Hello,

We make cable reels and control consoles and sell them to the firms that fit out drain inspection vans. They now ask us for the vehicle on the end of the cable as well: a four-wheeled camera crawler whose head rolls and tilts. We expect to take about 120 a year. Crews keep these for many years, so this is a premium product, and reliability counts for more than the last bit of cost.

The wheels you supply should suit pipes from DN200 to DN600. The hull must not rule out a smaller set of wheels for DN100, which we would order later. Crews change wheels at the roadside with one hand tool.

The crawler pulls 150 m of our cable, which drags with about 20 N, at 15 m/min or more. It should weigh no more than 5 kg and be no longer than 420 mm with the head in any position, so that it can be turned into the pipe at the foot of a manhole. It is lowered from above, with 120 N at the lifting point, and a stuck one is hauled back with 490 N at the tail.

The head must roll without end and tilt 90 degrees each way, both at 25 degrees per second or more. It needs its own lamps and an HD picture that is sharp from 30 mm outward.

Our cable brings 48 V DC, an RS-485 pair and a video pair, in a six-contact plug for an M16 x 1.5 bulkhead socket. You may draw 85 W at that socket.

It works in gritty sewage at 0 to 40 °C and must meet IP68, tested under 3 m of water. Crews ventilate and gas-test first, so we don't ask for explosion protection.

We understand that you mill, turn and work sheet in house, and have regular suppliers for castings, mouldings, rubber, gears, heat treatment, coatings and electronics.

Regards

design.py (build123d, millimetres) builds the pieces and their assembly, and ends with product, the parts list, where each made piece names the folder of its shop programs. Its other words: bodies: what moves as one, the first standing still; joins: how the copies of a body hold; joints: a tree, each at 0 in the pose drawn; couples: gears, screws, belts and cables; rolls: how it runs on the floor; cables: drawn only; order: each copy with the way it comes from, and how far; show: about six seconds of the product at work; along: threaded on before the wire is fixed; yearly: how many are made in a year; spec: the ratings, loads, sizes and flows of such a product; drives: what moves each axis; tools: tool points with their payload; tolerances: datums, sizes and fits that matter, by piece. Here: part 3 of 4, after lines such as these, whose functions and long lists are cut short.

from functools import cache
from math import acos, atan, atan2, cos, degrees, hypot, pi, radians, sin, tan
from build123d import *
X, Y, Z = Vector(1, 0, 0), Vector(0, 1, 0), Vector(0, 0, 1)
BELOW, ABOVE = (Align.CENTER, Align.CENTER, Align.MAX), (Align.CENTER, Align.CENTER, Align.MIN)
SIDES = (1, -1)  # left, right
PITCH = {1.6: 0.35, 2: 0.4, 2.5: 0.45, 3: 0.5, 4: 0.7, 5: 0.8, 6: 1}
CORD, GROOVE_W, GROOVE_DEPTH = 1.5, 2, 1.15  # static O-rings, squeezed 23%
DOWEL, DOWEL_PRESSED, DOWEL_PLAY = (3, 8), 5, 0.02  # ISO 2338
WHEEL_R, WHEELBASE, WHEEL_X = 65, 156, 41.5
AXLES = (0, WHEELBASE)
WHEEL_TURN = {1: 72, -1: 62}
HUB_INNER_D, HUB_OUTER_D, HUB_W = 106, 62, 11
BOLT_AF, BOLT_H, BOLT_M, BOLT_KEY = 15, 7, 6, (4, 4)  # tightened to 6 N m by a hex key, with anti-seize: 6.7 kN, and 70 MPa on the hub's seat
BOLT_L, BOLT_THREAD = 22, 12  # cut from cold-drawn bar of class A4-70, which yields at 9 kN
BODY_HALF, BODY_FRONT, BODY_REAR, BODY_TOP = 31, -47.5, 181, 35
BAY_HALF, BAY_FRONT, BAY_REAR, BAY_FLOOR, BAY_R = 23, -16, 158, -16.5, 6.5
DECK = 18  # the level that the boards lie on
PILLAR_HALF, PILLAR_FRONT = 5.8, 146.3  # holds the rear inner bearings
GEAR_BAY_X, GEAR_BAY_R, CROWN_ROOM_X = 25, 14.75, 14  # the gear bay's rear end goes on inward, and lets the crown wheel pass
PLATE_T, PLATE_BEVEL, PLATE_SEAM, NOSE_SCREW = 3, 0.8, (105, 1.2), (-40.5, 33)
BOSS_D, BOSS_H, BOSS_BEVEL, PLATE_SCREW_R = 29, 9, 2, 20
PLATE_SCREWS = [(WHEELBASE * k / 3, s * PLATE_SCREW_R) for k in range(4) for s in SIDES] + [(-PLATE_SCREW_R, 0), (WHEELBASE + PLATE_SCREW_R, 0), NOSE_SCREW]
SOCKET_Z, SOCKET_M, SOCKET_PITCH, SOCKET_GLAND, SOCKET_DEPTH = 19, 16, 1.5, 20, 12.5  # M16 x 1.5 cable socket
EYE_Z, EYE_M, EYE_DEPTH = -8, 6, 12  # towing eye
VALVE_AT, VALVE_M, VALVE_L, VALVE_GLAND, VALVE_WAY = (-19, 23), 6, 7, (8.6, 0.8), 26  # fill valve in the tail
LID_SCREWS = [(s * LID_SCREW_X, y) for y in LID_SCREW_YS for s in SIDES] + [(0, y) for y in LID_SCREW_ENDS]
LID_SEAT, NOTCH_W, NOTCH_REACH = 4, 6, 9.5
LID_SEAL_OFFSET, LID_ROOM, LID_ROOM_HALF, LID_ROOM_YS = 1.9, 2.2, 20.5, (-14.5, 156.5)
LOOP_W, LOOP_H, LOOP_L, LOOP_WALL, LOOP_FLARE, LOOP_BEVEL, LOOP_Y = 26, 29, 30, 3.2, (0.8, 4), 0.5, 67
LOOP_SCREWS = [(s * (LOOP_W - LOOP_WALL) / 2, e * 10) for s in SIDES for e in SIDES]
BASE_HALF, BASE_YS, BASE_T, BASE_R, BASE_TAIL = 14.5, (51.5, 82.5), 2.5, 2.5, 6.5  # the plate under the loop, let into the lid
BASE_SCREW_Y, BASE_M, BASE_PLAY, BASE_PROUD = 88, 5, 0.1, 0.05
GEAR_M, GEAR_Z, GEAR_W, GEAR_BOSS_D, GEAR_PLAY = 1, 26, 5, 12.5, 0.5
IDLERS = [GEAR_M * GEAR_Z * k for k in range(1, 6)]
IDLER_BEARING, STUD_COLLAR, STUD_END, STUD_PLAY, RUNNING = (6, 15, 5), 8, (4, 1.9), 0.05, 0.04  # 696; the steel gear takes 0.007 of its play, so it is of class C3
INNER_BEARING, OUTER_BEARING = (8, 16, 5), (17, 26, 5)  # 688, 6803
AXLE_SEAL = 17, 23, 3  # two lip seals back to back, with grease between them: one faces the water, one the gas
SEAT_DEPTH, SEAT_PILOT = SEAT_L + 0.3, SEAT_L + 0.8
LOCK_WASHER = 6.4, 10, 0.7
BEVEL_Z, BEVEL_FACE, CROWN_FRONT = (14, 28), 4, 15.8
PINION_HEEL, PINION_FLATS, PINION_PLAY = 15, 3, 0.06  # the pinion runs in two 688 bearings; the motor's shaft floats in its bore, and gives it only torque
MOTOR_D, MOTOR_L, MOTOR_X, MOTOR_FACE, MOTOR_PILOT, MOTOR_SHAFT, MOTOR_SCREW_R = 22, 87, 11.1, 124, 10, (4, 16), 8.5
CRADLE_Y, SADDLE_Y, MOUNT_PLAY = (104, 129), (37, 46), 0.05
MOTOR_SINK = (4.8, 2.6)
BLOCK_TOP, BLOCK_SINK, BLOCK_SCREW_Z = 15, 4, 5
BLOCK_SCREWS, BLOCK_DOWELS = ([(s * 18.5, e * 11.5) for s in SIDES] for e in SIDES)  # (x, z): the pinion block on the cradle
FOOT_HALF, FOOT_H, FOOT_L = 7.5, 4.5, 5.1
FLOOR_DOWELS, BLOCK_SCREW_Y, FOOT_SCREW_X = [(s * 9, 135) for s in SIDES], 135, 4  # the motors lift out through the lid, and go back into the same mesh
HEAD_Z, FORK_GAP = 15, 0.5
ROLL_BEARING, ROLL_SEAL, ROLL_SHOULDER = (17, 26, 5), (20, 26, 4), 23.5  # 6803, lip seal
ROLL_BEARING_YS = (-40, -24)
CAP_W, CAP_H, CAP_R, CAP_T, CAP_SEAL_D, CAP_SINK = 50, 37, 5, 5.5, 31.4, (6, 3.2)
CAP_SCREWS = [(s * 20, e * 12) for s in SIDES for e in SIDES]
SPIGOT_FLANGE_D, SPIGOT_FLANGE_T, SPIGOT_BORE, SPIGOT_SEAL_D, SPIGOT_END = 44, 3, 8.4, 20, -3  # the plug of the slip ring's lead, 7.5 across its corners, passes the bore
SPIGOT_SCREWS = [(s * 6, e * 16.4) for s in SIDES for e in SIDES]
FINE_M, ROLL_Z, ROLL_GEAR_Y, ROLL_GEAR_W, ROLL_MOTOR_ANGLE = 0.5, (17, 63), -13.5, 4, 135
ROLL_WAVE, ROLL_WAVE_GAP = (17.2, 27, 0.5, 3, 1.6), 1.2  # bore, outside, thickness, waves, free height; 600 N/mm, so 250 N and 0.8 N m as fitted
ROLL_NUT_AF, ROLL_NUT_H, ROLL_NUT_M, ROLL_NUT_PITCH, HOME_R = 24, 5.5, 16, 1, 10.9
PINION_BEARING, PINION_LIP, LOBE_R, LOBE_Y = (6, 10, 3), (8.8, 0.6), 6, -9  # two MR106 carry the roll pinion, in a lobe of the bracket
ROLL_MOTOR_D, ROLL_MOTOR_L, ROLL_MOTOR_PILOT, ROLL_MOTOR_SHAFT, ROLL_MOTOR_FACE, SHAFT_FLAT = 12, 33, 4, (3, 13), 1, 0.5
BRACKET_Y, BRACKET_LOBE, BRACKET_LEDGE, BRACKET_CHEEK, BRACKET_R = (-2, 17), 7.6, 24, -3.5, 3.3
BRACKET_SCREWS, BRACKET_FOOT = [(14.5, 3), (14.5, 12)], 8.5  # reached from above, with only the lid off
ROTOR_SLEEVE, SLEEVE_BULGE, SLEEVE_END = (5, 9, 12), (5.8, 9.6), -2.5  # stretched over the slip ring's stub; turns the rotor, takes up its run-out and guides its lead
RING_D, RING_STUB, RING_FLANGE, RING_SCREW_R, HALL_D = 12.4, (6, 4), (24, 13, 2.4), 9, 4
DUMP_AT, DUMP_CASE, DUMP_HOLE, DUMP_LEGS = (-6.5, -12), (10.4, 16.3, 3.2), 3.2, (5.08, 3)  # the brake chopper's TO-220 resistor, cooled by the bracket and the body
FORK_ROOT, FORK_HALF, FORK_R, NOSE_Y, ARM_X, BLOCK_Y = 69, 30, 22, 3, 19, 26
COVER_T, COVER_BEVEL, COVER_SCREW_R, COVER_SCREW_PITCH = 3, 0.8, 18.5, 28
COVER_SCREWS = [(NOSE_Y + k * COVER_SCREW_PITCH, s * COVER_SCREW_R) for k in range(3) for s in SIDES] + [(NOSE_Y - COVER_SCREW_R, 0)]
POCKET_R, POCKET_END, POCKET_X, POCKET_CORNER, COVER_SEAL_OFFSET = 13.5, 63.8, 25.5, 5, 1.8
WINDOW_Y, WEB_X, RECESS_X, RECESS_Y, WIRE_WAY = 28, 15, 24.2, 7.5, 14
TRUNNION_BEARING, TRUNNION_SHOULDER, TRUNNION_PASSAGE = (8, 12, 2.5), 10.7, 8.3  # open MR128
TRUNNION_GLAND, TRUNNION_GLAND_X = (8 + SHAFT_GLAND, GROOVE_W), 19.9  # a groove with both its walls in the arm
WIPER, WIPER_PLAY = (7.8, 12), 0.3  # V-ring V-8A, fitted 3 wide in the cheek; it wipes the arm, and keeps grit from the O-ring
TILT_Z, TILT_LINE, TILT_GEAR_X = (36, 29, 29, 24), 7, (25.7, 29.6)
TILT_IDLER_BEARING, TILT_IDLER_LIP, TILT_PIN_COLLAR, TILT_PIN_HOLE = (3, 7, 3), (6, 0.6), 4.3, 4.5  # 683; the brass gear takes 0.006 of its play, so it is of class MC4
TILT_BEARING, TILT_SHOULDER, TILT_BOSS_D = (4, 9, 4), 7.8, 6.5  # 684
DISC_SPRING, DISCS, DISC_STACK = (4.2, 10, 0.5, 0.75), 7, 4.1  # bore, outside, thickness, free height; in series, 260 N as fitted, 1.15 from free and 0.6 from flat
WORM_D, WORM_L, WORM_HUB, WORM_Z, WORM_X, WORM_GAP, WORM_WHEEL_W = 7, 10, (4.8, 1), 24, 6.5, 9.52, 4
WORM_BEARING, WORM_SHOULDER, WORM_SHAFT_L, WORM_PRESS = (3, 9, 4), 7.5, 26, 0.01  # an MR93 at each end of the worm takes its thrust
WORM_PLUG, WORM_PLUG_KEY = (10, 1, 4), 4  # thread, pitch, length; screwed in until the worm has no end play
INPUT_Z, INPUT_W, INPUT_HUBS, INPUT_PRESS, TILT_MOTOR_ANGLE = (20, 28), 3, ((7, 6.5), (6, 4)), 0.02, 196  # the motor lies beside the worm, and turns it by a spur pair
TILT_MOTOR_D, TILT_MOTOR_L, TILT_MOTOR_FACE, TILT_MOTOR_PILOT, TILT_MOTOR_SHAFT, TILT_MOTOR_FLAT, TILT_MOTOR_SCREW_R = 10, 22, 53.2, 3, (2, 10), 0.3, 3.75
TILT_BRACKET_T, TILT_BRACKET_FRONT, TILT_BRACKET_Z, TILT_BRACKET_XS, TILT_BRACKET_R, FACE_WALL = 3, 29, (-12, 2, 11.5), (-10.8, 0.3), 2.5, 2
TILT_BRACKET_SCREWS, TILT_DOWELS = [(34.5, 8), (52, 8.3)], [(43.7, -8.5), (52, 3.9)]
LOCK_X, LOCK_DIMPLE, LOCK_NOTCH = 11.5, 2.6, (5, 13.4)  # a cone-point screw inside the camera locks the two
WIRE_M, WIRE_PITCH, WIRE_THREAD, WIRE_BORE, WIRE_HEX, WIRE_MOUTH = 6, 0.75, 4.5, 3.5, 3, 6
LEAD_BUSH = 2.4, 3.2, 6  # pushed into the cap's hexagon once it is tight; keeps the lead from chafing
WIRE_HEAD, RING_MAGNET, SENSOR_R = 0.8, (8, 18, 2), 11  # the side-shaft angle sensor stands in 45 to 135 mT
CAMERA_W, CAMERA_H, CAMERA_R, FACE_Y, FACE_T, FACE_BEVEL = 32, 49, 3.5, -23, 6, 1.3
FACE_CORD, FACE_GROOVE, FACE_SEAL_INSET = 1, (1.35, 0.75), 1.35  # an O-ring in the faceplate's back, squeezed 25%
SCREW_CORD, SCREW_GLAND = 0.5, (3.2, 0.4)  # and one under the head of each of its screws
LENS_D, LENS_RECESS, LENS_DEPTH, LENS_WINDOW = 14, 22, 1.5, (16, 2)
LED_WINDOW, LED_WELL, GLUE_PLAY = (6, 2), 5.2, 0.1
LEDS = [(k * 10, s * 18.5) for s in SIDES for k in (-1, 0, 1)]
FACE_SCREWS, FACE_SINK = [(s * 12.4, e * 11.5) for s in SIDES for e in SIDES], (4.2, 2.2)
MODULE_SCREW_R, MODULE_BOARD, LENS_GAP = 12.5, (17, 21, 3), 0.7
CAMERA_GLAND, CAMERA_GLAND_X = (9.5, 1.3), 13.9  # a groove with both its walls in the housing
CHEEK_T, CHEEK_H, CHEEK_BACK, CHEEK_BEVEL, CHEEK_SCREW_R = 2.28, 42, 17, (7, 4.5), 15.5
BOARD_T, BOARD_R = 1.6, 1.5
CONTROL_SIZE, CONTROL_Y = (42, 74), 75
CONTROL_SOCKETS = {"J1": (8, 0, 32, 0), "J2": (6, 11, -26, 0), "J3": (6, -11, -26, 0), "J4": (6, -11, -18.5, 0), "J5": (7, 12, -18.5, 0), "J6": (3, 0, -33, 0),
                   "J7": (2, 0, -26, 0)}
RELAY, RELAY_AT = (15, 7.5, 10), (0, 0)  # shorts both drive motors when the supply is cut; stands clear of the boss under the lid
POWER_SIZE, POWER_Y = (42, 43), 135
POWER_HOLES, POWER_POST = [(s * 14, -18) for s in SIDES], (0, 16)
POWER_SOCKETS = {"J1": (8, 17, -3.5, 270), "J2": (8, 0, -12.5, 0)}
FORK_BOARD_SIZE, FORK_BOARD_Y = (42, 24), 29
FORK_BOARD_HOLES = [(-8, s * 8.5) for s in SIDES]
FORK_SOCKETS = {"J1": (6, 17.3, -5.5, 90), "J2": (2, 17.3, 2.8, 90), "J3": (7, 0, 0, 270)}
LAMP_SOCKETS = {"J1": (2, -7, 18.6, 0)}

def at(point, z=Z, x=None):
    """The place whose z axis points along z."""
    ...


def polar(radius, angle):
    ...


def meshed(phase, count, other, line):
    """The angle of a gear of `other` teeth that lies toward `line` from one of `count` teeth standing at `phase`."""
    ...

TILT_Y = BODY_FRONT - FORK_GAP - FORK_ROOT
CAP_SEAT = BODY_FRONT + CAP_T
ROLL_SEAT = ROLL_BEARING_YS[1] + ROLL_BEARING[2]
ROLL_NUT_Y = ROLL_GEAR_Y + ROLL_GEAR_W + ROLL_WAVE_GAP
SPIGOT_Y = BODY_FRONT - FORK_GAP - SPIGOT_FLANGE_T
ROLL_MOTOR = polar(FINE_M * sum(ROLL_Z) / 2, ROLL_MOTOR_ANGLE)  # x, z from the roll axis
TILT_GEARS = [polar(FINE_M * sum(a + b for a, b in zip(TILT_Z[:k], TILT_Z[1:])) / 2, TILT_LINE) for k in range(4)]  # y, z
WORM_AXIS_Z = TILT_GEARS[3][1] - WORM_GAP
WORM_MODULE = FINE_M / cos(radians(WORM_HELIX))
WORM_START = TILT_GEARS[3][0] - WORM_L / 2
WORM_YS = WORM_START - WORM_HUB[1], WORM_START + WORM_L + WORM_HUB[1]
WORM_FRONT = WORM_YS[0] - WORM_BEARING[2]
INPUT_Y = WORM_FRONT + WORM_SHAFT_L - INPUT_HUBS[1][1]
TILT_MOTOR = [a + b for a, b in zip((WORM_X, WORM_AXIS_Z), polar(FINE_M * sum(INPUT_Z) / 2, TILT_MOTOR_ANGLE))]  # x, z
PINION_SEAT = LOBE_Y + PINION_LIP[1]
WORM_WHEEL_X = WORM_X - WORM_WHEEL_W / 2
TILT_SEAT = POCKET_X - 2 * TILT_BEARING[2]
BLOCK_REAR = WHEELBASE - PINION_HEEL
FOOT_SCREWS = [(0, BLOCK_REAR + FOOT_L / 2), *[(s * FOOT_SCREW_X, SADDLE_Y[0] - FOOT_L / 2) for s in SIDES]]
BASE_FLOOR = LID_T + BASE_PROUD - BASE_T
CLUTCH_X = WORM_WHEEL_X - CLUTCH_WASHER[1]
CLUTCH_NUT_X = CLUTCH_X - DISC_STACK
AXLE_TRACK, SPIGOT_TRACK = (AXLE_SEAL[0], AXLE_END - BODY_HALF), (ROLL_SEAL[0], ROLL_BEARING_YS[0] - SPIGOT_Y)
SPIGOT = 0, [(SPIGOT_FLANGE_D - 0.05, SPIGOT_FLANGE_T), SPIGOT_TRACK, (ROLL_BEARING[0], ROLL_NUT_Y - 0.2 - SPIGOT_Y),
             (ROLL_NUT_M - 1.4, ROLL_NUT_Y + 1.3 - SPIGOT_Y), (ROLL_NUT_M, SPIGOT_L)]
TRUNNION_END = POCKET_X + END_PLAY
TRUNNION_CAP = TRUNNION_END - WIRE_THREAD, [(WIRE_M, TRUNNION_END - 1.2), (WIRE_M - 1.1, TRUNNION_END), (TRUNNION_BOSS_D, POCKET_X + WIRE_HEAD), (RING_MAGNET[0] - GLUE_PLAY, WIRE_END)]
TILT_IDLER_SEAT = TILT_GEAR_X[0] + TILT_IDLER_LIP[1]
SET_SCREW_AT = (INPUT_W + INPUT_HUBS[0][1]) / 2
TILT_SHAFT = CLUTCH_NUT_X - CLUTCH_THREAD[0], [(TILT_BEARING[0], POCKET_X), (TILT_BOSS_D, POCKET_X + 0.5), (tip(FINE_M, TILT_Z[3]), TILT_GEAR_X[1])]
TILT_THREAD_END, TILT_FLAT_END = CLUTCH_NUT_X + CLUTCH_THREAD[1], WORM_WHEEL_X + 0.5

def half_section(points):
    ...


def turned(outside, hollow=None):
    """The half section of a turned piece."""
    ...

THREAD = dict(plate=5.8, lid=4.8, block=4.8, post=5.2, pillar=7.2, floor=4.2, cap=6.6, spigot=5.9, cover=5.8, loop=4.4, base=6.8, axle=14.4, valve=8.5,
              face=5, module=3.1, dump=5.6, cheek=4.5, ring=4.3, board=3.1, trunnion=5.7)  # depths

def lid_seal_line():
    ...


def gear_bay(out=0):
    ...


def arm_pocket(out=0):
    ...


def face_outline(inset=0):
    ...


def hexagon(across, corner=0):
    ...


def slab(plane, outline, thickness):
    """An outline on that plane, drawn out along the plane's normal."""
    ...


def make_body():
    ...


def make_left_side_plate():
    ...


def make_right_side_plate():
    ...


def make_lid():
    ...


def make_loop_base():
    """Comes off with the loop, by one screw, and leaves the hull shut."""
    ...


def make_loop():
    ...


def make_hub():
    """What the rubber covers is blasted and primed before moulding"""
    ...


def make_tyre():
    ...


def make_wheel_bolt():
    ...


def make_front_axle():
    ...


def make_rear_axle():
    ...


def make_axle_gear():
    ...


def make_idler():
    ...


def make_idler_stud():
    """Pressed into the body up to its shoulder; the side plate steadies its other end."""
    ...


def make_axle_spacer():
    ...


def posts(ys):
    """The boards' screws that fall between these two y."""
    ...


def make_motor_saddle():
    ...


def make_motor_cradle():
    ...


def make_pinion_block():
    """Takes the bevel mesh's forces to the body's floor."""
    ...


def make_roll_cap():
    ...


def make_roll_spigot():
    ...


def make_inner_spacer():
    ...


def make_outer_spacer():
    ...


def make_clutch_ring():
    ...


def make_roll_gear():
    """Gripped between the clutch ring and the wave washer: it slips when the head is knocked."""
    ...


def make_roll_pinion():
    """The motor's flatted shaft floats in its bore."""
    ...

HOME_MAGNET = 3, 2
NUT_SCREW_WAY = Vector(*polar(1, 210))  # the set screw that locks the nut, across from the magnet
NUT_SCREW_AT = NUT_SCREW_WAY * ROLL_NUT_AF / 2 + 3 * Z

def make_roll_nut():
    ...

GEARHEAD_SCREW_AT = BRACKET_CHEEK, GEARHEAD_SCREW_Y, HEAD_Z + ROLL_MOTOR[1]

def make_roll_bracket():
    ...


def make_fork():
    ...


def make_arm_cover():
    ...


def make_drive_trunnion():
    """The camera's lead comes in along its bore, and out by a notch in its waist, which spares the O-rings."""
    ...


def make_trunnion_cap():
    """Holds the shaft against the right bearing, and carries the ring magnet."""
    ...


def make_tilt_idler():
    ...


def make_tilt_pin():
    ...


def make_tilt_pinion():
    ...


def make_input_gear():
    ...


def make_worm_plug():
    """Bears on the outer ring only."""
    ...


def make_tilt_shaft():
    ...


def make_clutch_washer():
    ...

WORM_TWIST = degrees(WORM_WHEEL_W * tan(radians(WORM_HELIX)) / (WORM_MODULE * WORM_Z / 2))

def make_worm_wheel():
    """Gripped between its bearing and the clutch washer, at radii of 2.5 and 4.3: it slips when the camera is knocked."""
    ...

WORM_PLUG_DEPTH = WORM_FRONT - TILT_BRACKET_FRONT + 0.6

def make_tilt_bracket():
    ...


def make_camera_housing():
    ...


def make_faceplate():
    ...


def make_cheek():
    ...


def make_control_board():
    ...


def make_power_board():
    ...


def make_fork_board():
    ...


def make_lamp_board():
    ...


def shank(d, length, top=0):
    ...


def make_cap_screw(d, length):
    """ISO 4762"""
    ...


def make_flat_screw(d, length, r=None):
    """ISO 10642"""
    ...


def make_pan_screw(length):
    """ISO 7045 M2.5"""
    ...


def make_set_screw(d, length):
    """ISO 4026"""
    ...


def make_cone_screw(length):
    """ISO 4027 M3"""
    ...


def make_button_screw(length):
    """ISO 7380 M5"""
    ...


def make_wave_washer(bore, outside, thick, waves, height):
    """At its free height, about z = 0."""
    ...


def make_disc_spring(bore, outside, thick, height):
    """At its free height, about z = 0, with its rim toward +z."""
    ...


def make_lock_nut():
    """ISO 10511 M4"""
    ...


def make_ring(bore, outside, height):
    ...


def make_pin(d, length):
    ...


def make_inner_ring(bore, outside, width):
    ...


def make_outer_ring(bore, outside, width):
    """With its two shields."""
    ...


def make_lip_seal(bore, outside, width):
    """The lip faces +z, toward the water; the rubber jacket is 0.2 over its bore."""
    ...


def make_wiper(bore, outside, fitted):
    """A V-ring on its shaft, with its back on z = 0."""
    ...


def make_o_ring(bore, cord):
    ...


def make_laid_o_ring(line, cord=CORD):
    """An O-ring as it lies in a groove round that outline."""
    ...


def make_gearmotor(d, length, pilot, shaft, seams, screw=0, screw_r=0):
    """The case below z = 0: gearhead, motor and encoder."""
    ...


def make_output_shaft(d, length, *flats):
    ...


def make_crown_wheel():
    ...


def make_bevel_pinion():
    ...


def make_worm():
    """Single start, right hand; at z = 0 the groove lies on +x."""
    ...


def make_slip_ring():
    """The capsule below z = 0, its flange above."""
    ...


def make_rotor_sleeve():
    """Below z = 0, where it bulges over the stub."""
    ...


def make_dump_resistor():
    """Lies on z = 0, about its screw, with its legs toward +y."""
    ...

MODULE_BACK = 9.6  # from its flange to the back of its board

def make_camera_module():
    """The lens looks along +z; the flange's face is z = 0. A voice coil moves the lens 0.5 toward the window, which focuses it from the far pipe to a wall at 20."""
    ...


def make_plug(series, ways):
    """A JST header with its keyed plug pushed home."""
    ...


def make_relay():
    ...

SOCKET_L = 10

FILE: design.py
def make_cable_socket():
    with BuildPart() as socket:
        revolve(turned((-SOCKET_L, [(SOCKET_M, 0), (SOCKET_GLAND + 2, 4), (SOCKET_M + 2, 14)])), Axis.Z)
        with Locations(*[(s * (SOCKET_GLAND / 2 + 2.5), 0, 1.5) for s in SIDES]):
            Box(5, SOCKET_GLAND, 3, align=ABOVE, mode=Mode.SUBTRACT)
        with Locations((0, 0, 14)):
            Hole(6.5, 8)
        with Locations((0, 0, 6)):
            with PolarLocations(3.5, 6):
                Cylinder(0.6, 6, align=ABOVE)
            with Locations((0, 6.3)):
                Box(1.5, 1.2, 7, align=ABOVE)
    return socket.part


def make_towing_eye():
    with BuildPart() as eye:
        revolve(half_section(shank(EYE_M, EYE_DEPTH - 2) + [(8.5, 0), (8.5, 3), (5, 6), (0, 6)]), Axis.Z)
        with Locations(at((0, 0, 15), Y)):
            Torus(11, 3)
    return eye.part


def make_fill_valve():
    with BuildPart() as valve:
        revolve(half_section(shank(VALVE_M, VALVE_L) + [(5, 0), (5, 1), (3.5, 1.4), (3.5, 2.6), (3, 3), (0, 3)]), Axis.Z)
        add(slab(Plane.XY.offset(3), hexagon(3), -1.5), mode=Mode.SUBTRACT)
    return valve.part


def make_window(d, thickness):
    with BuildPart() as glass:
        Cylinder(d / 2, thickness, align=BELOW)
    return glass.part


def make_desiccant():
    with BuildPart() as bag:
        Box(13, 40, 5, align=BELOW)
        fillet(bag.edges().group_by(Axis.Z)[0], 2)
    return bag.part


# Places

BASE = Pos(0, 0, WHEEL_R)
ROLL = BASE * Pos(0, 0, HEAD_Z)
HEAD = ROLL * Pos(0, TILT_Y, 0)
LID = BASE * Pos(0, 0, BODY_TOP)

FACE = HEAD * at((0, FACE_Y + FACE_T, 0), -Y, X)
CONTROL, POWER = (BASE * Pos(0, y, DECK) for y in (CONTROL_Y, POWER_Y))
FORK_BOARD = HEAD * at((-RECESS_X, FORK_BOARD_Y, 0), -X, Y)
LAMP = FACE * Pos(0, 0, -BOARD_T)


def across(s, x, y=0, z=0, turn=0):
    """A place on side s whose z axis points outward, turned from +y toward +z."""
    return at((s * x, y, z), s * X, (0, *polar(1, turn)))


def lengthwise(y, x=0, z=0, turn=0, way=1):
    """A place whose z axis points to the tail (or the nose), turned from +x toward +z."""
    u, v = polar(1, turn)
    return at((x, y, z), way * Y, (u, 0, v))


def on_axles(x, which=AXLES):
    return [BASE * across(s, x, y, 0, WHEEL_TURN[s]) for s in SIDES for y in which]


def on_idlers(x):
    return [BASE * across(s, x, y, 0, WHEEL_TURN[s] if k % 2 else meshed(WHEEL_TURN[s], GEAR_Z, GEAR_Z, 0)) for s in SIDES for k, y in enumerate(IDLERS)]


def on_pinions(y, way):
    return [BASE * lengthwise(y, s * MOTOR_X, 0, 90 - s * (90 + 2 * WHEEL_TURN[s]) + 180 / BEVEL_Z[0], way) for s in SIDES]


def on_sides(frame, x, spots):
    return [frame * across(s, x, y, z) for s in SIDES for y, z in spots]


def on_board(board, socket, under=False):
    _, x, y, turn = socket
    return board * Pos(x, y, 0 if under else BOARD_T) * Rot(0, 0, turn) * Rot(0, 180 * under, 0)


TILT_TURNS = [0]
for driver, driven in zip(TILT_Z, TILT_Z[1:]):
    TILT_TURNS.append(meshed(TILT_TURNS[-1], driver, driven, TILT_LINE))


def on_train(k, x):
    return HEAD * across(1, x, *TILT_GEARS[k], TILT_TURNS[k])


ROLL_PINION_TURN = meshed(0, ROLL_Z[1], ROLL_Z[0], ROLL_MOTOR_ANGLE)
WORM_WHEEL_TURN = -90 - WORM_TWIST / 2 + degrees((pi * WORM_MODULE * 1.75 + WORM_START - TILT_GEARS[3][0]) / (WORM_MODULE * WORM_Z / 2))
TILT_PINION_TURN = meshed(0, INPUT_Z[1], INPUT_Z[0], TILT_MOTOR_ANGLE)
ROLL_PINION_AT = ROLL * lengthwise(0, *ROLL_MOTOR, ROLL_PINION_TURN)
ROLL_NUT_AT = ROLL * lengthwise(ROLL_NUT_Y, turn=-90)
NUT_SCREW = ROLL_NUT_AT * at(NUT_SCREW_AT, NUT_SCREW_WAY)
TILT_MOTOR_AT = HEAD * lengthwise(TILT_MOTOR_FACE, *TILT_MOTOR)
TILT_PINION_AT = HEAD * lengthwise(INPUT_Y, *TILT_MOTOR, TILT_PINION_TURN)
WORM_AT = HEAD * lengthwise(0, WORM_X, WORM_AXIS_Z)
LOOP_BASE = LID * Pos(0, 0, BASE_FLOOR)
VALVE = BASE * lengthwise(BODY_REAR, *VALVE_AT)
AXLE_SEAL_X = BODY_HALF + PLATE_T + BOSS_H - AXLE_SEAL[2]
SEAL_SINK = GROOVE_DEPTH - CORD / 2
DUMP = BASE * lengthwise(BRACKET_Y[1], *DUMP_AT, 180)
MODULE_PLUG = 1.1, 6.7

if __name__ == "__main__":
    inner_bearings = [BASE * across(s, x - INNER_BEARING[2], y) for s in SIDES for x, y in zip((GEAR_BAY_X, PILLAR_HALF), AXLES)]
    roll_bearings = [ROLL * lengthwise(y) for y in ROLL_BEARING_YS]
    trunnion_bearings = on_sides(HEAD, POCKET_X - TRUNNION_BEARING[2], [(0, 0)])
    tilt_bearings = [on_train(3, TILT_SEAT + k * TILT_BEARING[2]) for k in range(2)]
    pinion_bearings = [BASE * lengthwise(BLOCK_REAR - k * INNER_BEARING[2], s * MOTOR_X) for s in SIDES for k in (2, 1)]
    idler_bearings = on_idlers(GEAR_BAY_X + GEAR_PLAY)
    lobe_bearings = [ROLL_PINION_AT * Pos(0, 0, PINION_SEAT + k * PINION_BEARING[2]) for k in range(2)]
    tilt_idler_bearings = [on_train(k, TILT_IDLER_SEAT) for k in (1, 2)]
    worm_bearings = [WORM_AT * Pos(0, 0, y) for y in (WORM_FRONT, WORM_YS[1])]
    copies = lambda piece, places: [place * piece for place in places]
    assembly = Compound(children=[
        BASE * make_body(),  # Body-1
        LID * make_lid(),  # Lid-1
        LOOP_BASE * make_loop_base(),  # Loop base-1
        LOOP_BASE * Pos(0, LOOP_Y, BASE_T) * make_loop(),  # Loop-1
        BASE * Pos(BODY_HALF, 0, 0) * make_left_side_plate(),  # Left side plate-1
        BASE * Pos(-BODY_HALF, 0, 0) * make_right_side_plate(),  # Right side plate-1
        LID * Pos(0, 0, -SEAL_SINK) * make_laid_o_ring(lid_seal_line()),  # Lid seal-1
        *copies(make_laid_o_ring(gear_bay(COVER_SEAL_OFFSET)), on_sides(BASE, BODY_HALF - SEAL_SINK, [(0, 0)])),  # Plate seal
        *copies(make_cap_screw(2.5, 8), [LID * Pos(x, y, LID_SEAT) for x, y in LID_SCREWS]),  # Lid screw
        *copies(make_pan_screw(8), on_sides(BASE, BODY_HALF + PLATE_T, PLATE_SCREWS)),  # Plate screw
        *copies(make_flat_screw(2, 6), [LOOP_BASE * at((x, LOOP_Y + y, 0.05), -Z) for x, y in LOOP_SCREWS]),  # Loop screw
        LOOP_BASE * Pos(0, BASE_SCREW_Y, BASE_T) * make_button_screw(8),  # Base screw-1
        VALVE * make_fill_valve(),  # Fill valve-1
        VALVE * Pos(0, 0, 0.5 - VALVE_GLAND[1]) * make_o_ring(VALVE_M, 1),  # Valve seal-1
        LID * Pos(LID_ROOM_HALF - 7, 8, LID_ROOM) * make_desiccant(),  # Desiccant-1
        BASE * lengthwise(BODY_REAR, 0, SOCKET_Z) * make_cable_socket(),  # Cable socket-1
        BASE * lengthwise(BODY_REAR - SEAL_SINK, 0, SOCKET_Z) * make_o_ring(SOCKET_M, CORD),  # Socket seal-1
        BASE * lengthwise(BODY_REAR, 0, EYE_Z) * make_towing_eye(),  # Towing eye-1
        *copies(make_hub(), on_axles(WHEEL_X)),  # Hub
        *copies(make_tyre(), on_axles(WHEEL_X)),  # Tyre
        *copies(make_wheel_bolt(), on_axles(WHEEL_X + HUB_W + LOCK_WASHER[2])),  # Wheel bolt
        *copies(make_ring(*LOCK_WASHER), on_axles(WHEEL_X + HUB_W)),  # Lock washer
        *copies(make_front_axle(), on_axles(BODY_HALF, AXLES[:1])),  # Front axle
        *copies(make_rear_axle(), on_axles(BODY_HALF, AXLES[1:])),  # Rear axle
        *copies(make_axle_gear(), on_axles(GEAR_BAY_X)),  # Axle gear
        *copies(make_axle_spacer(), on_axles(PILLAR_HALF, AXLES[1:])),  # Axle spacer
        *copies(make_crown_wheel(), on_axles(MOTOR_X, AXLES[1:])),  # Crown wheel
        *copies(make_outer_ring(*INNER_BEARING), inner_bearings),  # Inner bearing
        *copies(make_inner_ring(*INNER_BEARING), inner_bearings),  # Inner bearing ring
        *copies(make_outer_ring(*OUTER_BEARING), on_axles(BODY_HALF)),  # Outer bearing
        *copies(make_inner_ring(*OUTER_BEARING), on_axles(BODY_HALF)),  # Outer bearing ring
        *copies(make_lip_seal(*AXLE_SEAL), on_axles(AXLE_SEAL_X)),  # Axle seal
        *copies(make_lip_seal(*AXLE_SEAL), [place * Rot(180, 0, 0) for place in on_axles(AXLE_SEAL_X)]),  # Gas seal
        *copies(make_idler_stud(), on_idlers(GEAR_BAY_X)),  # Idler stud
        *copies(make_idler(), idler_bearings),  # Idler
        *copies(make_outer_ring(*IDLER_BEARING), idler_bearings),  # Idler bearing
        *copies(make_inner_ring(*IDLER_BEARING), idler_bearings),  # Idler bearing ring
        BASE * make_motor_cradle(),  # Motor cradle-1
        BASE * make_motor_saddle(),  # Motor saddle-1
        BASE * make_pinion_block(),  # Pinion block-1
        *copies(make_gearmotor(MOTOR_D, MOTOR_L, MOTOR_PILOT, MOTOR_SHAFT[0], (32, 79), 2.5, MOTOR_SCREW_R), [BASE * lengthwise(MOTOR_FACE, s * MOTOR_X, 0, 90) for s in SIDES]),  # Drive motor
        *copies(make_output_shaft(*MOTOR_SHAFT, *[PINION_FLATS / 2] * 2), on_pinions(MOTOR_FACE, 1)),  # Drive motor shaft
        *copies(make_bevel_pinion(), on_pinions(WHEELBASE, -1)),  # Bevel pinion
        *copies(make_outer_ring(*INNER_BEARING), pinion_bearings),  # Pinion bearing
        *copies(make_inner_ring(*INNER_BEARING), pinion_bearings),  # Pinion bearing ring
        *copies(make_cap_screw(2.5, 6), [BASE * lengthwise(CRADLE_Y[1] - MOTOR_SINK[1], s * MOTOR_X, e * MOTOR_SCREW_R) for s in SIDES for e in SIDES]),  # Motor screw
        *copies(make_cap_screw(2.5, 12), [BASE * lengthwise(BLOCK_REAR - BLOCK_SINK, x, z) for x, z in BLOCK_SCREWS]),  # Cradle screw
        *copies(make_pin(*DOWEL), [BASE * lengthwise(CRADLE_Y[1] + DOWEL_PRESSED, x, z, way=-1) for x, z in BLOCK_DOWELS]),  # Cradle dowel
        *copies(make_pin(*DOWEL), [BASE * at((x, y, BAY_FLOOR + DOWEL_PRESSED), -Z) for x, y in FLOOR_DOWELS]),  # Floor dowel
        BASE * Pos(0, BLOCK_SCREW_Y, BLOCK_SCREW_Z) * make_cap_screw(2.5, 25),  # Block screw-1
        *copies(make_cap_screw(2.5, 8), [BASE * Pos(x, y, BAY_FLOOR + FOOT_H) for x, y in FOOT_SCREWS]),  # Foot screw
        *copies(make_cap_screw(2.5, 12), [BASE * Pos(x, y, BAY_FLOOR + BRACKET_FOOT) for x, y in BRACKET_SCREWS]),  # Bracket screw
        ROLL * lengthwise(CAP_SEAT, way=-1) * make_roll_cap(),  # Roll cap-1
        ROLL * lengthwise(CAP_SEAT + SEAL_SINK) * make_o_ring(CAP_SEAL_D - CORD, CORD),  # Cap seal-1
        ROLL * lengthwise(BODY_FRONT + ROLL_SEAL[2], way=-1) * make_lip_seal(*ROLL_SEAL),  # Roll seal-1
        ROLL * lengthwise(BODY_FRONT + ROLL_SEAL[2] + CORD / 2) * make_o_ring(ROLL_SEAL[0], CORD),  # Roll O-ring-1
        *copies(make_cap_screw(3, 8), [ROLL * lengthwise(BODY_FRONT + CAP_SINK[1], x, z, way=-1) for x, z in CAP_SCREWS]),  # Cap screw
        *copies(make_outer_ring(*ROLL_BEARING), roll_bearings),  # Roll bearing
        *copies(make_inner_ring(*ROLL_BEARING), roll_bearings),  # Roll bearing ring
        roll_bearings[0] * Pos(0, 0, ROLL_BEARING[2]) * make_inner_spacer(),  # Inner spacer-1
        roll_bearings[0] * Pos(0, 0, ROLL_BEARING[2]) * make_outer_spacer(),  # Outer spacer-1
        ROLL * lengthwise(SPIGOT_Y) * make_roll_spigot(),  # Roll spigot-1
        ROLL * lengthwise(SPIGOT_Y - SEAL_SINK) * make_o_ring(SPIGOT_SEAL_D - CORD, CORD),  # Spigot seal-1
        *copies(make_flat_screw(3, 8), [ROLL * lengthwise(SPIGOT_Y + SPIGOT_FLANGE_T - 0.05, x, z) for x, z in SPIGOT_SCREWS]),  # Spigot screw
        ROLL * lengthwise(ROLL_SEAT) * make_clutch_ring(),  # Clutch ring-1
        ROLL * lengthwise(ROLL_GEAR_Y) * make_roll_gear(),  # Roll gear-1
        ROLL * lengthwise(ROLL_NUT_Y - ROLL_WAVE_GAP / 2) * make_wave_washer(*ROLL_WAVE),  # Roll wave washer-1
        ROLL_NUT_AT * make_roll_nut(),  # Roll nut-1
        NUT_SCREW * make_set_screw(3, 4),  # Nut screw-1
        ROLL * lengthwise(ROLL_NUT_Y + ROLL_NUT_H - HOME_MAGNET[1], 0, -HOME_R) * make_pin(*HOME_MAGNET),  # Home magnet-1
        BASE * make_roll_bracket(),  # Roll bracket-1
        ROLL * lengthwise(ROLL_MOTOR_FACE, *ROLL_MOTOR, way=-1) * make_gearmotor(ROLL_MOTOR_D, ROLL_MOTOR_L, ROLL_MOTOR_PILOT, ROLL_MOTOR_SHAFT[0], (12, 27)),  # Roll motor-1
        ROLL * lengthwise(ROLL_MOTOR_FACE, *ROLL_MOTOR, ROLL_PINION_TURN, -1) * make_output_shaft(*ROLL_MOTOR_SHAFT, ROLL_MOTOR_SHAFT[0] / 2 - SHAFT_FLAT),  # Roll motor shaft-1
        ROLL_PINION_AT * make_roll_pinion(),  # Roll pinion-1
        *copies(make_outer_ring(*PINION_BEARING), lobe_bearings),  # Lobe bearing
        *copies(make_inner_ring(*PINION_BEARING), lobe_bearings),  # Lobe bearing ring
        BASE * at((ROLL_MOTOR[0] + ROLL_MOTOR_D / 2 + 4, *GEARHEAD_SCREW_AT[1:]), X) * make_set_screw(3, 4),  # Roll motor screw-1
        ROLL * lengthwise(BRACKET_Y[1]) * make_slip_ring(),  # Slip ring-1
        ROLL * lengthwise(BRACKET_Y[0] - RING_STUB[1]) * make_pin(RING_STUB[0], RING_STUB[1] + 9.9),  # Slip ring rotor-1
        ROLL * lengthwise(SLEEVE_END) * make_rotor_sleeve(),  # Rotor sleeve-1
        *copies(make_cap_screw(2, 6), [ROLL * lengthwise(BRACKET_Y[1] + RING_FLANGE[2], s * RING_SCREW_R) for s in SIDES]),  # Slip ring screw
        ROLL * lengthwise(BRACKET_Y[0], 0, -HOME_R) * make_pin(HALL_D, BRACKET_Y[1] - BRACKET_Y[0]),  # Hall switch-1
        DUMP * make_dump_resistor(),  # Dump resistor-1
        DUMP * Pos(0, 0, DUMP_CASE[2]) * make_cap_screw(3, 8),  # Dump screw-1
        HEAD * make_fork(),  # Fork-1
        *copies(make_arm_cover(), on_sides(HEAD, FORK_HALF, [(0, 0)])),  # Arm cover
        *copies(make_laid_o_ring(arm_pocket(COVER_SEAL_OFFSET)), on_sides(HEAD, FORK_HALF - SEAL_SINK, [(0, 0)])),  # Cover seal
        *copies(make_pan_screw(8), on_sides(HEAD, FORK_HALF + COVER_T, COVER_SCREWS)),  # Cover screw
        *copies(make_outer_ring(*TRUNNION_BEARING), trunnion_bearings),  # Trunnion bearing
        *copies(make_inner_ring(*TRUNNION_BEARING), trunnion_bearings),  # Trunnion bearing ring
        *copies(make_o_ring(TRUNNION_BEARING[0], CORD), on_sides(HEAD, TRUNNION_GLAND_X + TRUNNION_GLAND[1] / 2, [(0, 0)])),  # Trunnion seal
        *copies(make_wiper(*WIPER, ARM_X - CAMERA_W / 2), on_sides(HEAD, CAMERA_W / 2, [(0, 0)])),  # Trunnion wiper
        HEAD * across(1, 0) * make_drive_trunnion(),  # Drive trunnion-1
        HEAD * lengthwise(LOCK_DIMPLE / 2 - TRUNNION_BEARING[0] / 2 - 8.3, LOCK_X, way=-1) * make_cone_screw(8),  # Trunnion screw-1
        HEAD * across(-1, 0) * make_trunnion_cap(),  # Trunnion cap-1
        HEAD * across(-1, TRUNNION_CAP[0]) * make_ring(*LEAD_BUSH),  # Lead bush-1
        HEAD * across(-1, POCKET_X + WIRE_HEAD) * make_ring(*RING_MAGNET),  # Ring magnet-1
        *copies(make_tilt_pin(), [on_train(k, 0) for k in (1, 2)]),  # Tilt pin
        *copies(make_tilt_idler(), [on_train(k, 0) for k in (1, 2)]),  # Tilt idler
        *copies(make_outer_ring(*TILT_IDLER_BEARING), tilt_idler_bearings),  # Tilt idler bearing
        *copies(make_inner_ring(*TILT_IDLER_BEARING), tilt_idler_bearings),  # Tilt idler bearing ring
        on_train(3, 0) * make_tilt_shaft(),  # Tilt shaft-1
        *copies(make_outer_ring(*TILT_BEARING), tilt_bearings),  # Tilt bearing
        *copies(make_inner_ring(*TILT_BEARING), tilt_bearings),  # Tilt bearing ring
        HEAD * across(1, WORM_WHEEL_X, *TILT_GEARS[3], WORM_WHEEL_TURN) * make_worm_wheel(),  # Worm wheel-1
        on_train(3, CLUTCH_X) * make_clutch_washer(),  # Clutch washer-1
        *copies(make_disc_spring(*DISC_SPRING), [on_train(3, CLUTCH_X - (k + 0.5) * DISC_STACK / DISCS) * Rot(180 * k, 0, 0) for k in range(DISCS)]),  # Disc spring
        on_train(3, CLUTCH_NUT_X) * Rot(180, 0, 0) * make_lock_nut(),  # Clutch nut-1
        HEAD * make_tilt_bracket(),  # Tilt bracket-1
        *copies(make_cap_screw(2.5, 8), [HEAD * at((WEB_X - TILT_BRACKET_T, y, z), -X) for y, z in TILT_BRACKET_SCREWS]),  # Tilt bracket screw
        TILT_MOTOR_AT * make_gearmotor(TILT_MOTOR_D, TILT_MOTOR_L, TILT_MOTOR_PILOT, TILT_MOTOR_SHAFT[0], (9,), 1.6, TILT_MOTOR_SCREW_R),  # Tilt motor-1
        HEAD * lengthwise(TILT_MOTOR_FACE, *TILT_MOTOR, TILT_PINION_TURN) * make_output_shaft(*TILT_MOTOR_SHAFT, TILT_MOTOR_SHAFT[0] / 2 - TILT_MOTOR_FLAT),  # Tilt motor shaft-1
        TILT_PINION_AT * make_tilt_pinion(),  # Tilt pinion-1
        TILT_PINION_AT * at((TILT_MOTOR_SHAFT[0] / 2 - TILT_MOTOR_FLAT + 3, 0, SET_SCREW_AT), X) * make_set_screw(2, 3),  # Set screw-1
        WORM_AT * Pos(0, 0, WORM_START) * make_worm(),  # Worm-1
        WORM_AT * Pos(0, 0, WORM_FRONT) * make_pin(WORM_BEARING[0], WORM_SHAFT_L),  # Worm shaft-1
        WORM_AT * Pos(0, 0, INPUT_Y) * make_input_gear(),  # Input gear-1
        WORM_AT * Pos(0, 0, WORM_FRONT - WORM_PLUG[2]) * make_worm_plug(),  # Worm plug-1
        *copies(make_outer_ring(*WORM_BEARING), worm_bearings),  # Worm bearing
        *copies(make_inner_ring(*WORM_BEARING), worm_bearings),  # Worm bearing ring
        *copies(make_pin(*DOWEL), [HEAD * across(1, WEB_X - TILT_BRACKET_T, y, z) for y, z in TILT_DOWELS]),  # Tilt dowel
        *copies(make_flat_screw(1.6, 4, 1.5), [TILT_MOTOR_AT * Pos(s * TILT_MOTOR_SCREW_R, 0, FACE_WALL - 0.05) for s in SIDES]),  # Tilt motor screw
        HEAD * make_camera_housing(),  # Camera housing-1
        FACE * make_faceplate(),  # Faceplate-1
        FACE * Pos(0, 0, FACE_GROOVE[1] - FACE_CORD / 2) * make_laid_o_ring(face_outline(FACE_SEAL_INSET), FACE_CORD),  # Face seal-1
        *copies(make_o_ring(2, SCREW_CORD), [FACE * Pos(x, y, FACE_T - FACE_SINK[1] - SCREW_GLAND[1] + SCREW_CORD / 2) for x, y in FACE_SCREWS]),  # Screw seal
        *copies(make_cap_screw(2, 8), [FACE * Pos(x, y, FACE_T - FACE_SINK[1]) for x, y in FACE_SCREWS]),  # Face screw
        FACE * Pos(0, 0, FACE_T - LENS_DEPTH) * make_window(*LENS_WINDOW),  # Lens window-1
        *copies(make_window(*LED_WINDOW), [FACE * Pos(x, y, FACE_T) for x, y in LEDS]),  # LED window
        LAMP * make_camera_module(),  # Camera module-1
        LAMP * at((*MODULE_PLUG, -MODULE_BACK), -Z, Y) * make_plug("SH", 5),  # Module plug-1
        *copies(make_cap_screw(2, 6), [LAMP * at((0, s * MODULE_SCREW_R, -2), -Z) for s in SIDES]),  # Module screw
        *copies(make_cheek(), on_sides(HEAD, CAMERA_W / 2, [(0, 0)])),  # Cheek
        *copies(make_flat_screw(2.5, 6), on_sides(HEAD, CAMERA_W / 2 + CHEEK_T - 0.05, [(0, e * CHEEK_SCREW_R) for e in SIDES])),  # Cheek screw
        *copies(make_o_ring(TRUNNION_BEARING[0], 1), on_sides(HEAD, CAMERA_GLAND_X + CAMERA_GLAND[1] / 2, [(0, 0)])),  # Camera seal
        LAMP * make_lamp_board(),  # Lamp board-1
        FORK_BOARD * make_fork_board(),  # Fork board-1
        CONTROL * make_control_board(),  # Control board-1
        POWER * make_power_board(),  # Power board-1
        *copies(make_cap_screw(2, 4), [FORK_BOARD * Pos(x, y, BOARD_T) for x, y in FORK_BOARD_HOLES]),  # Fork board screw
        *copies(make_cap_screw(2.5, 6), [BASE * Pos(x, y, z + BOARD_T) for x, y, z in posts(AXLES)]),  # Board screw
        POWER * Pos(*POWER_POST, BOARD_T) * make_cap_screw(3, 8),  # Post screw-1
        *copies(make_plug("PH", 6), [on_board(CONTROL, CONTROL_SOCKETS[ref]) for ref in ("J2", "J3")]),  # Plug
        on_board(CONTROL, CONTROL_SOCKETS["J4"]) * make_plug("ZH", 6),  # Roll motor plug-1
        on_board(CONTROL, CONTROL_SOCKETS["J5"]) * make_plug("PH", 7),  # Head plug-1
        *copies(make_plug("PH", 8), [on_board(CONTROL, CONTROL_SOCKETS["J1"])] + [on_board(POWER, s) for s in POWER_SOCKETS.values()]),  # Supply plug
        on_board(CONTROL, CONTROL_SOCKETS["J6"]) * make_plug("PH", 3),  # Hall plug-1
        on_board(CONTROL, CONTROL_SOCKETS["J7"]) * make_plug("PH", 2),  # Dump plug-1
        CONTROL * Pos(*RELAY_AT, BOARD_T) * make_relay(),  # Brake relay-1
        on_board(FORK_BOARD, FORK_SOCKETS["J1"]) * make_plug("SH", 6),  # Slip ring plug-1
        on_board(FORK_BOARD, FORK_SOCKETS["J2"]) * make_plug("SH", 2),  # Tilt motor plug-1
        on_board(FORK_BOARD, FORK_SOCKETS["J3"]) * make_plug("SH", 7),  # Camera plug-1
        on_board(LAMP, LAMP_SOCKETS["J1"], True) * make_plug("SH", 2),  # Lamp plug-1
    ])


# The product

def named(piece, *numbers):
    return [f"{piece}-{n}" for n in numbers]


def all_of(piece, count):
    return named(piece, *range(1, count + 1))


def both_rings(bearing, n):
    return [f"{bearing}-{n}", f"{bearing} ring-{n}"]


def thread(male, d, pitch, start, end):
    return {"male": male, "d": d, "pitch": pitch, "from": list(start), "to": list(end)}


def spot(place, x=0, y=0, z=0):
    return [round(v, 3) for v in (place * Pos(x, y, z)).position]


def put(copies, way=None, travel=None, **more):
    step = {"put": [copies] if isinstance(copies, str) else copies, **more}
    return {**step, "from": list(way), "travel": travel} if way else step


def group(name, *steps):
    return {"group": name, "steps": list(steps)}


ALUMINIUM, STAINLESS, GEAR_STEEL, BRASS, BRONZE = "aluminium 6061-T6", "stainless steel 316", "alloy steel 42CrMo4", "brass C360", "phosphor bronze"
PALE, BLACK = "#ececea anodised aluminium", "#1e2022 anodised aluminium"
MADE = {
    (ALUMINIUM, PALE): ["Body", "Lid", "Loop base", "Left side plate", "Right side plate", "Hub", "Roll cap", "Fork", "Arm cover", "Camera housing", "Faceplate"],
    (ALUMINIUM, BLACK): ["Loop"],
    (ALUMINIUM, "aluminium"): ["Motor cradle", "Motor saddle", "Pinion block", "Roll bracket", "Tilt bracket", "Axle spacer", "Inner spacer", "Outer spacer"],
    ("aluminium 5052-H32", PALE): ["Cheek"],
    ("stainless steel 420", "stainless steel"): ["Front axle", "Rear axle", "Roll spigot"],
    (STAINLESS, "stainless steel"): ["Wheel bolt", "Drive trunnion", "Trunnion cap", "Tilt shaft", "Tilt pin", "Clutch washer"],
    (GEAR_STEEL, "steel"): ["Axle gear", "Idler", "Idler stud", "Roll gear"],
    (BRASS, "brass"): ["Roll pinion", "Roll nut", "Tilt idler", "Tilt pinion", "Input gear", "Worm plug"],
    (BRONZE, "bronze"): ["Clutch ring", "Worm wheel"],
    ("rubber NBR", "black rubber"): ["Tyre"],
    ("FR4", "green plastic"): ["Control board", "Power board", "Fork board", "Lamp board"],
}

pieces = {name: {"folder": name.lower().replace(" ", "_"), "material": material, "finish": finish} for (material, finish), names in MADE.items() for name in names}

AXLE_THREAD = thread(False, BOLT_M, PITCH[BOLT_M], (0, 0, AXLE_TRACK[1] - SEAT_PILOT), (0, 0, AXLE_TRACK[1] - THREAD["axle"]))
for name, planned in {
    "Front axle": AXLE_THREAD,
    "Rear axle": AXLE_THREAD,
    "Wheel bolt": thread(True, BOLT_M, PITCH[BOLT_M], (0, 0, -BOLT_L), (0, 0, BOLT_THREAD - BOLT_L)),
    "Roll spigot": thread(True, ROLL_NUT_M, ROLL_NUT_PITCH, (0, 0, SPIGOT[1][-1][1]), (0, 0, SPIGOT[1][-2][1])),
    "Roll nut": thread(False, ROLL_NUT_M, ROLL_NUT_PITCH, (0, 0, 0), (0, 0, ROLL_NUT_H)),
    "Trunnion cap": thread(True, WIRE_M, WIRE_PITCH, (0, 0, TRUNNION_CAP[0]), (0, 0, TRUNNION_CAP[1][0][1])),
    "Drive trunnion": thread(False, WIRE_M, WIRE_PITCH, (0, 0, -TRUNNION_END), (0, 0, THREAD["trunnion"] - TRUNNION_END)),
    "Tilt shaft": thread(True, 4, PITCH[4], (0, 0, TILT_SHAFT[0]), (0, 0, TILT_THREAD_END)),
    "Worm plug": thread(True, *WORM_PLUG[:2], (0, 0, 0), (0, 0, WORM_PLUG[2])),
    "Tilt bracket": thread(False, *WORM_PLUG[:2], (WORM_X, TILT_BRACKET_FRONT, WORM_AXIS_Z), (WORM_X, TILT_BRACKET_FRONT + WORM_PLUG_DEPTH, WORM_AXIS_Z)),
}.items():
    pieces[name]["threads"] = [planned]

for name, size in {
    "Plate screw": "ISO7045 M2.5x8", "Cover screw": "ISO7045 M2.5x8", "Loop screw": "ISO10642 M2x6", "Base screw": "ISO7380 M5x8", "Motor screw": "ISO4762 M2.5x6",
    "Cradle screw": "ISO4762 M2.5x12", "Block screw": "ISO4762 M2.5x25", "Foot screw": "ISO4762 M2.5x8", "Bracket screw": "ISO4762 M2.5x12", "Cap screw": "ISO4762 M3x8",
    "Spigot screw": "ISO10642 M3x8", "Set screw": "ISO4026 M2x3", "Nut screw": "ISO4026 M3x4", "Roll motor screw": "ISO4026 M3x4",
    "Slip ring screw": "ISO4762 M2x6", "Tilt bracket screw": "ISO4762 M2.5x8", "Face screw": "ISO4762 M2x8", "Module screw": "ISO4762 M2x6",
    "Cheek screw": "ISO10642 M2.5x6", "Fork board screw": "ISO4762 M2x4", "Board screw": "ISO4762 M2.5x6", "Post screw": "ISO4762 M3x8", "Lid screw": "ISO4762 M2.5x8", "Dump screw": "ISO4762 M3x8",
    "Clutch nut": "ISO10511 M4", "Cradle dowel": "ISO2338 3x8", "Floor dowel": "ISO2338 3x8", "Tilt dowel": "ISO2338 3x8",
}.items():
    pieces[name] = {"bought": size, "finish": "stainless steel", "material": STAINLESS}
pieces["Lid screw"]["finish"] = "blackened stainless steel"
for name, size in {"Inner bearing": 688, "Pinion bearing": 688, "Outer bearing": 6803, "Roll bearing": 6803, "Tilt bearing": 684}.items():
    pieces[name] = pieces[f"{name} ring"] = {"bought": f"BEARING {size}"}
for name, size, grams in (("Trunnion bearing", "MR128 8x12x2.5", 0.8), ("Lobe bearing", "MR106 6x10x3", 0.8), ("Worm bearing", "MR93 3x9x4", 1.1),
                          ("Idler bearing", "696 6x15x5, play C3", 3.8), ("Tilt idler bearing", "683 3x7x3, play MC4", 0.45)):
    for part, share in ((name, 0.7), (f"{name} ring", 0.3)):
        pieces[part] = {"bought": f"ball bearing {size}", "material": "bearing steel 100Cr6", "finish": "steel", "grams": round(share * grams, 2)}
# Each laid O-ring is a little shorter than its groove: lid 438 in 441, side plate 413 in 416, cover 196 in 198; face 148 in 148
for name, size in {
    "Lid seal": "O-ring 138x1.5 NBR", "Plate seal": "O-ring 130x1.5 NBR", "Cover seal": "O-ring 61x1.5 NBR", "Valve seal": "ORING 6x1", "Socket seal": "ORING 16x1.5", "Cap seal": "ORING 30x1.5",
    "Spigot seal": "ORING 18.5x1.5", "Trunnion seal": "ORING 8x1.5", "Camera seal": "ORING 8x1", "Roll O-ring": "ORING 20x1.5", "Face seal": "O-ring 46x1 NBR", "Screw seal": "ORING 2x0.5",
    "Axle seal": "lip seal 17x23x3 NBR", "Gas seal": "lip seal 17x23x3 NBR", "Roll seal": "lip seal 20x26x4 NBR", "Trunnion wiper": "V-ring V-8A NBR",
}.items():
    pieces[name] = {"bought": size, "finish": "black rubber", "material": "rubber NBR"}

DRIVE_MOTOR = "DC gear motor 22 mm, 24 V 20 W, 8000 rpm, 50:1, with encoder, shaft with two flats"
SWING_MOTOR = "DC gear motor 12 mm, 12 V 1.5 W, 298:1, with encoder"
NOD_MOTOR = "DC gear motor 10 mm, 12 V 1 W, 9000 rpm, 36:1"
SLIP_RING = "capsule slip ring 12.4 mm, 6 ways, 2 A, with leads of 0.08 mm2"
for name, (what, material, finish, grams) in {
    "Drive motor": (DRIVE_MOTOR, "steel C45", "steel", 160), "Drive motor shaft": (DRIVE_MOTOR, "steel C45", "steel", 2),
    "Roll motor": (SWING_MOTOR, "steel C45", "steel", 15), "Roll motor shaft": (SWING_MOTOR, "steel C45", "steel", 1),
    "Tilt motor": (NOD_MOTOR, "steel C45", "steel", 8), "Tilt motor shaft": (NOD_MOTOR, "steel C45", "steel", 0.4),
    "Slip ring": (SLIP_RING, "PC", "black plastic", 8), "Slip ring rotor": (SLIP_RING, "PC", "black plastic", 2),
    "Crown wheel": ("hardened bevel gear, module 1, 28 teeth, hexagon bore 9", "steel C45", "steel", 15),
    "Bevel pinion": ("hardened bevel gear, module 1, 14 teeth, hub 8, bore 4 with two flats", "steel C45", "steel", 6),
    "Worm": ("hardened worm, module 0.5, single start, bore 2.99 H7", "steel C45", "steel", 2.5),
    "Worm shaft": ("hardened dowel pin ISO 8734, 3 m6 x 26", "bearing steel 100Cr6", "steel", 1.4),
    "Roll wave washer": ("wave spring washer 17.2x27x0.5, three waves, 1.6 free, 17-7 PH, 250 N at 1.2", "stainless spring steel 301", "stainless steel", 1.3),
    "Disc spring": ("disc spring 10x4.2x0.5, 0.75 free, 260 N at 0.59", "spring steel", "blackened steel", 0.25),
    "Trunnion screw": ("cone-point set screw M3x8", STAINLESS, "stainless steel", 0.3),
    "Dump resistor": ("power resistor TO-220, 22 ohm 30 W, insulated", "PPS-GF40", "black plastic", 2),
    "Lock washer": ("serrated safety washer 6.4x10x0.7", STAINLESS, "stainless steel", 0.25),
    "Rotor sleeve": ("silicone tube 5x9, 12 long", "silicone", "light grey rubber", 0.6),
    "Lead bush": ("silicone tube 2.4x3.2, 6 long", "silicone", "light grey rubber", 0.03),
    "Cable socket": ("bulkhead socket M16, 6 pins, 60 V 4 A, IP68", STAINLESS, "stainless steel", 32),
    "Towing eye": ("eye bolt M6x10, eye 16, collar 17", STAINLESS, "stainless steel", 25),
    "Fill valve": ("capped fill valve M6", BRASS, "nickel", 3),
    "Desiccant": ("silica gel sachet 2 g", "fabric", "white", 2),
    "Hall switch": ("Hall switch 4 mm, 3.3 V", STAINLESS, "stainless steel", 1.5),
    "Ring magnet": ("ring magnet 18x8x2, N42, magnetised across", "steel C45", "nickel", 3),
    "Camera module": ("1080p autofocus camera module, 12 V 1 W, lens of 120 degrees on a voice coil, with its driver and a focus input", "PC", "black plastic", 8),
    "Lens window": ("sapphire window 16x2", "glass", "#1c2426 glass", 1.6),
    "LED window": ("frosted glass window 6x2", "glass", "white", 0.15),
    "Tilt motor screw": ("countersunk screw M1.6x4", STAINLESS, "stainless steel", 0.1),
    "Plug": ("JST PH header and plug, 6 ways, 2 A", "PA6", "white plastic", 0.7), "Hall plug": ("JST PH header and plug, 3 ways", "PA6", "white plastic", 0.4),
    "Roll motor plug": ("JST ZH header and plug, 6 ways, 1 A", "PA6", "white plastic", 0.3), "Head plug": ("JST PH header and plug, 7 ways, 2 A", "PA6", "white plastic", 0.8),
    "Supply plug": ("JST PH header and plug, 8 ways, 2 A", "PA6", "white plastic", 0.9), "Dump plug": ("JST PH header and plug, 2 ways, 2 A", "PA6", "white plastic", 0.3),
    "Brake relay": ("signal relay, 2 changeover contacts 5 A, 24 V coil of 0.2 W", "PA6", "black plastic", 2.5),
    "Slip ring plug": ("JST SH header and plug, 6 ways, 1 A", "PA6", "white plastic", 0.2), "Tilt motor plug": ("JST SH header and plug, 2 ways, 1 A", "PA6", "white plastic", 0.1),
    "Module plug": ("JST SH header and plug, 5 ways, 1 A", "PA6", "white plastic", 0.15),
    "Camera plug": ("JST SH header and plug, 7 ways, 1 A", "PA6", "white plastic", 0.2), "Lamp plug": ("JST SH header and plug, 2 ways, 1 A", "PA6", "white plastic", 0.1),
}.items():
    pieces[name] = {"bought": what, "material": material, "finish": finish, "grams": grams}
pieces["Home magnet"] = {"bought": "MAGNET 3x2"}
pieces["Roll wave washer"]["flexible"] = pieces["Disc spring"]["flexible"] = True
for name, d, r in (("Drive motor", 2.5, MOTOR_SCREW_R), ("Tilt motor", 1.6, TILT_MOTOR_SCREW_R)):
    pieces[name]["threads"] = [thread(False, d, PITCH[d], (s * r, 0, 0), (s * r, 0, -2 * d)) for s in SIDES]
for name, d, pitch, start, end in (("Cable socket", SOCKET_M, SOCKET_PITCH, 0, -SOCKET_L), ("Towing eye", EYE_M, PITCH[EYE_M], 0, 2 - EYE_DEPTH),
                                   ("Fill valve", VALVE_M, PITCH[VALVE_M], 0, -VALVE_L), ("Tilt motor screw", 1.6, PITCH[1.6], -0.7, -4), ("Trunnion screw", 3, PITCH[3], 0, -6.8)):
    pieces[name]["threads"] = [thread(True, d, pitch, (0, 0, start), (0, 0, end))]

bodies = {
    "chassis": ["Body-1"],
    "fork": ["Fork-1", "Roll spigot-1", "Spigot seal-1", *all_of("Spigot screw", 4), *all_of("Roll bearing ring", 2), "Inner spacer-1", "Clutch ring-1", "Roll gear-1",
             "Roll wave washer-1", "Roll nut-1", "Home magnet-1", "Nut screw-1", "Slip ring rotor-1", "Rotor sleeve-1",
             *all_of("Arm cover", 2), *all_of("Cover seal", 2), *all_of("Cover screw", 14),
             *all_of("Trunnion bearing", 2), *all_of("Trunnion seal", 2), *all_of("Tilt pin", 2), *all_of("Tilt idler bearing ring", 2), *all_of("Tilt bearing", 2),
             "Tilt bracket-1", *all_of("Tilt bracket screw", 2), *all_of("Tilt dowel", 2), *all_of("Worm bearing", 2), "Worm plug-1",
             "Tilt motor-1", *all_of("Tilt motor screw", 2), "Fork board-1", *all_of("Fork board screw", 2), "Slip ring plug-1", "Tilt motor plug-1", "Camera plug-1"],
    "roll pinion": ["Roll pinion-1", "Roll motor shaft-1", *all_of("Lobe bearing ring", 2)],
    "camera": ["Camera housing-1", "Faceplate-1", "Face seal-1", *all_of("Face screw", 4), *all_of("Screw seal", 4), "Lens window-1", *all_of("LED window", 6),
               "Camera module-1", "Module plug-1", *all_of("Module screw", 2), *all_of("Cheek", 2), *all_of("Cheek screw", 4), *all_of("Camera seal", 2), "Lamp board-1", "Lamp plug-1",
               "Drive trunnion-1", "Trunnion screw-1", "Trunnion cap-1", "Lead bush-1", "Ring magnet-1", *all_of("Trunnion bearing ring", 2), *all_of("Trunnion wiper", 2)],
    "tilt idler 1": ["Tilt idler-1", "Tilt idler bearing-1"],
    "tilt idler 2": ["Tilt idler-2", "Tilt idler bearing-2"],
    "tilt shaft": ["Tilt shaft-1", "Worm wheel-1", "Clutch washer-1", *all_of("Disc spring", DISCS), "Clutch nut-1", *all_of("Tilt bearing ring", 2)],
    "worm": ["Worm-1", "Worm shaft-1", "Input gear-1", *all_of("Worm bearing ring", 2)],
    "tilt pinion": ["Tilt pinion-1", "Tilt motor shaft-1", "Set screw-1"],
}


def hinge(name, on, moves, place, axis, **more):
    return {"name": name, "type": "hinge", "on": on, "moves": moves, "at": spot(place), "axis": list(axis), **more}


def couple(follows, drive, ratio, *between):
    return {"follows": follows, "drive": drive, "ratio": ratio, "between": list(between)}


joints = [
    hinge("roll head", "chassis", "fork", ROLL * lengthwise(ROLL_SEAT), Y),
    hinge("roll pinion", "chassis", "roll pinion", ROLL_PINION_AT * Pos(0, 0, PINION_SEAT), Y),
    hinge("tilt", "fork", "camera", HEAD, X, range=[-90, 90]),  # the range is the controller's
    *[hinge(name, "fork", name, on_train(k, POCKET_X), X) for k, name in enumerate(("tilt idler 1", "tilt idler 2", "tilt shaft"), 1)],
    hinge("worm", "fork", "worm", WORM_AT * Pos(0, 0, WORM_YS[1]), Y),
    hinge("tilt pinion", "fork", "tilt pinion", TILT_MOTOR_AT, Y),
]
couples = [
    couple("roll pinion", "roll head", -ROLL_Z[1] / ROLL_Z[0], "Roll pinion-1", "Roll gear-1"),
    couple("tilt idler 1", "tilt", -TILT_Z[0] / TILT_Z[1], "Tilt idler-1", "Drive trunnion-1"),
    couple("tilt idler 2", "tilt idler 1", -TILT_Z[1] / TILT_Z[2], "Tilt idler-2", "Tilt idler-1"),
    couple("tilt shaft", "tilt idler 2", -TILT_Z[2] / TILT_Z[3], "Tilt shaft-1", "Tilt idler-2"),
    couple("worm", "tilt shaft", -WORM_Z, "Worm-1", "Worm wheel-1"),
    couple("tilt pinion", "worm", -INPUT_Z[1] / INPUT_Z[0], "Tilt pinion-1", "Input gear-1"),
]
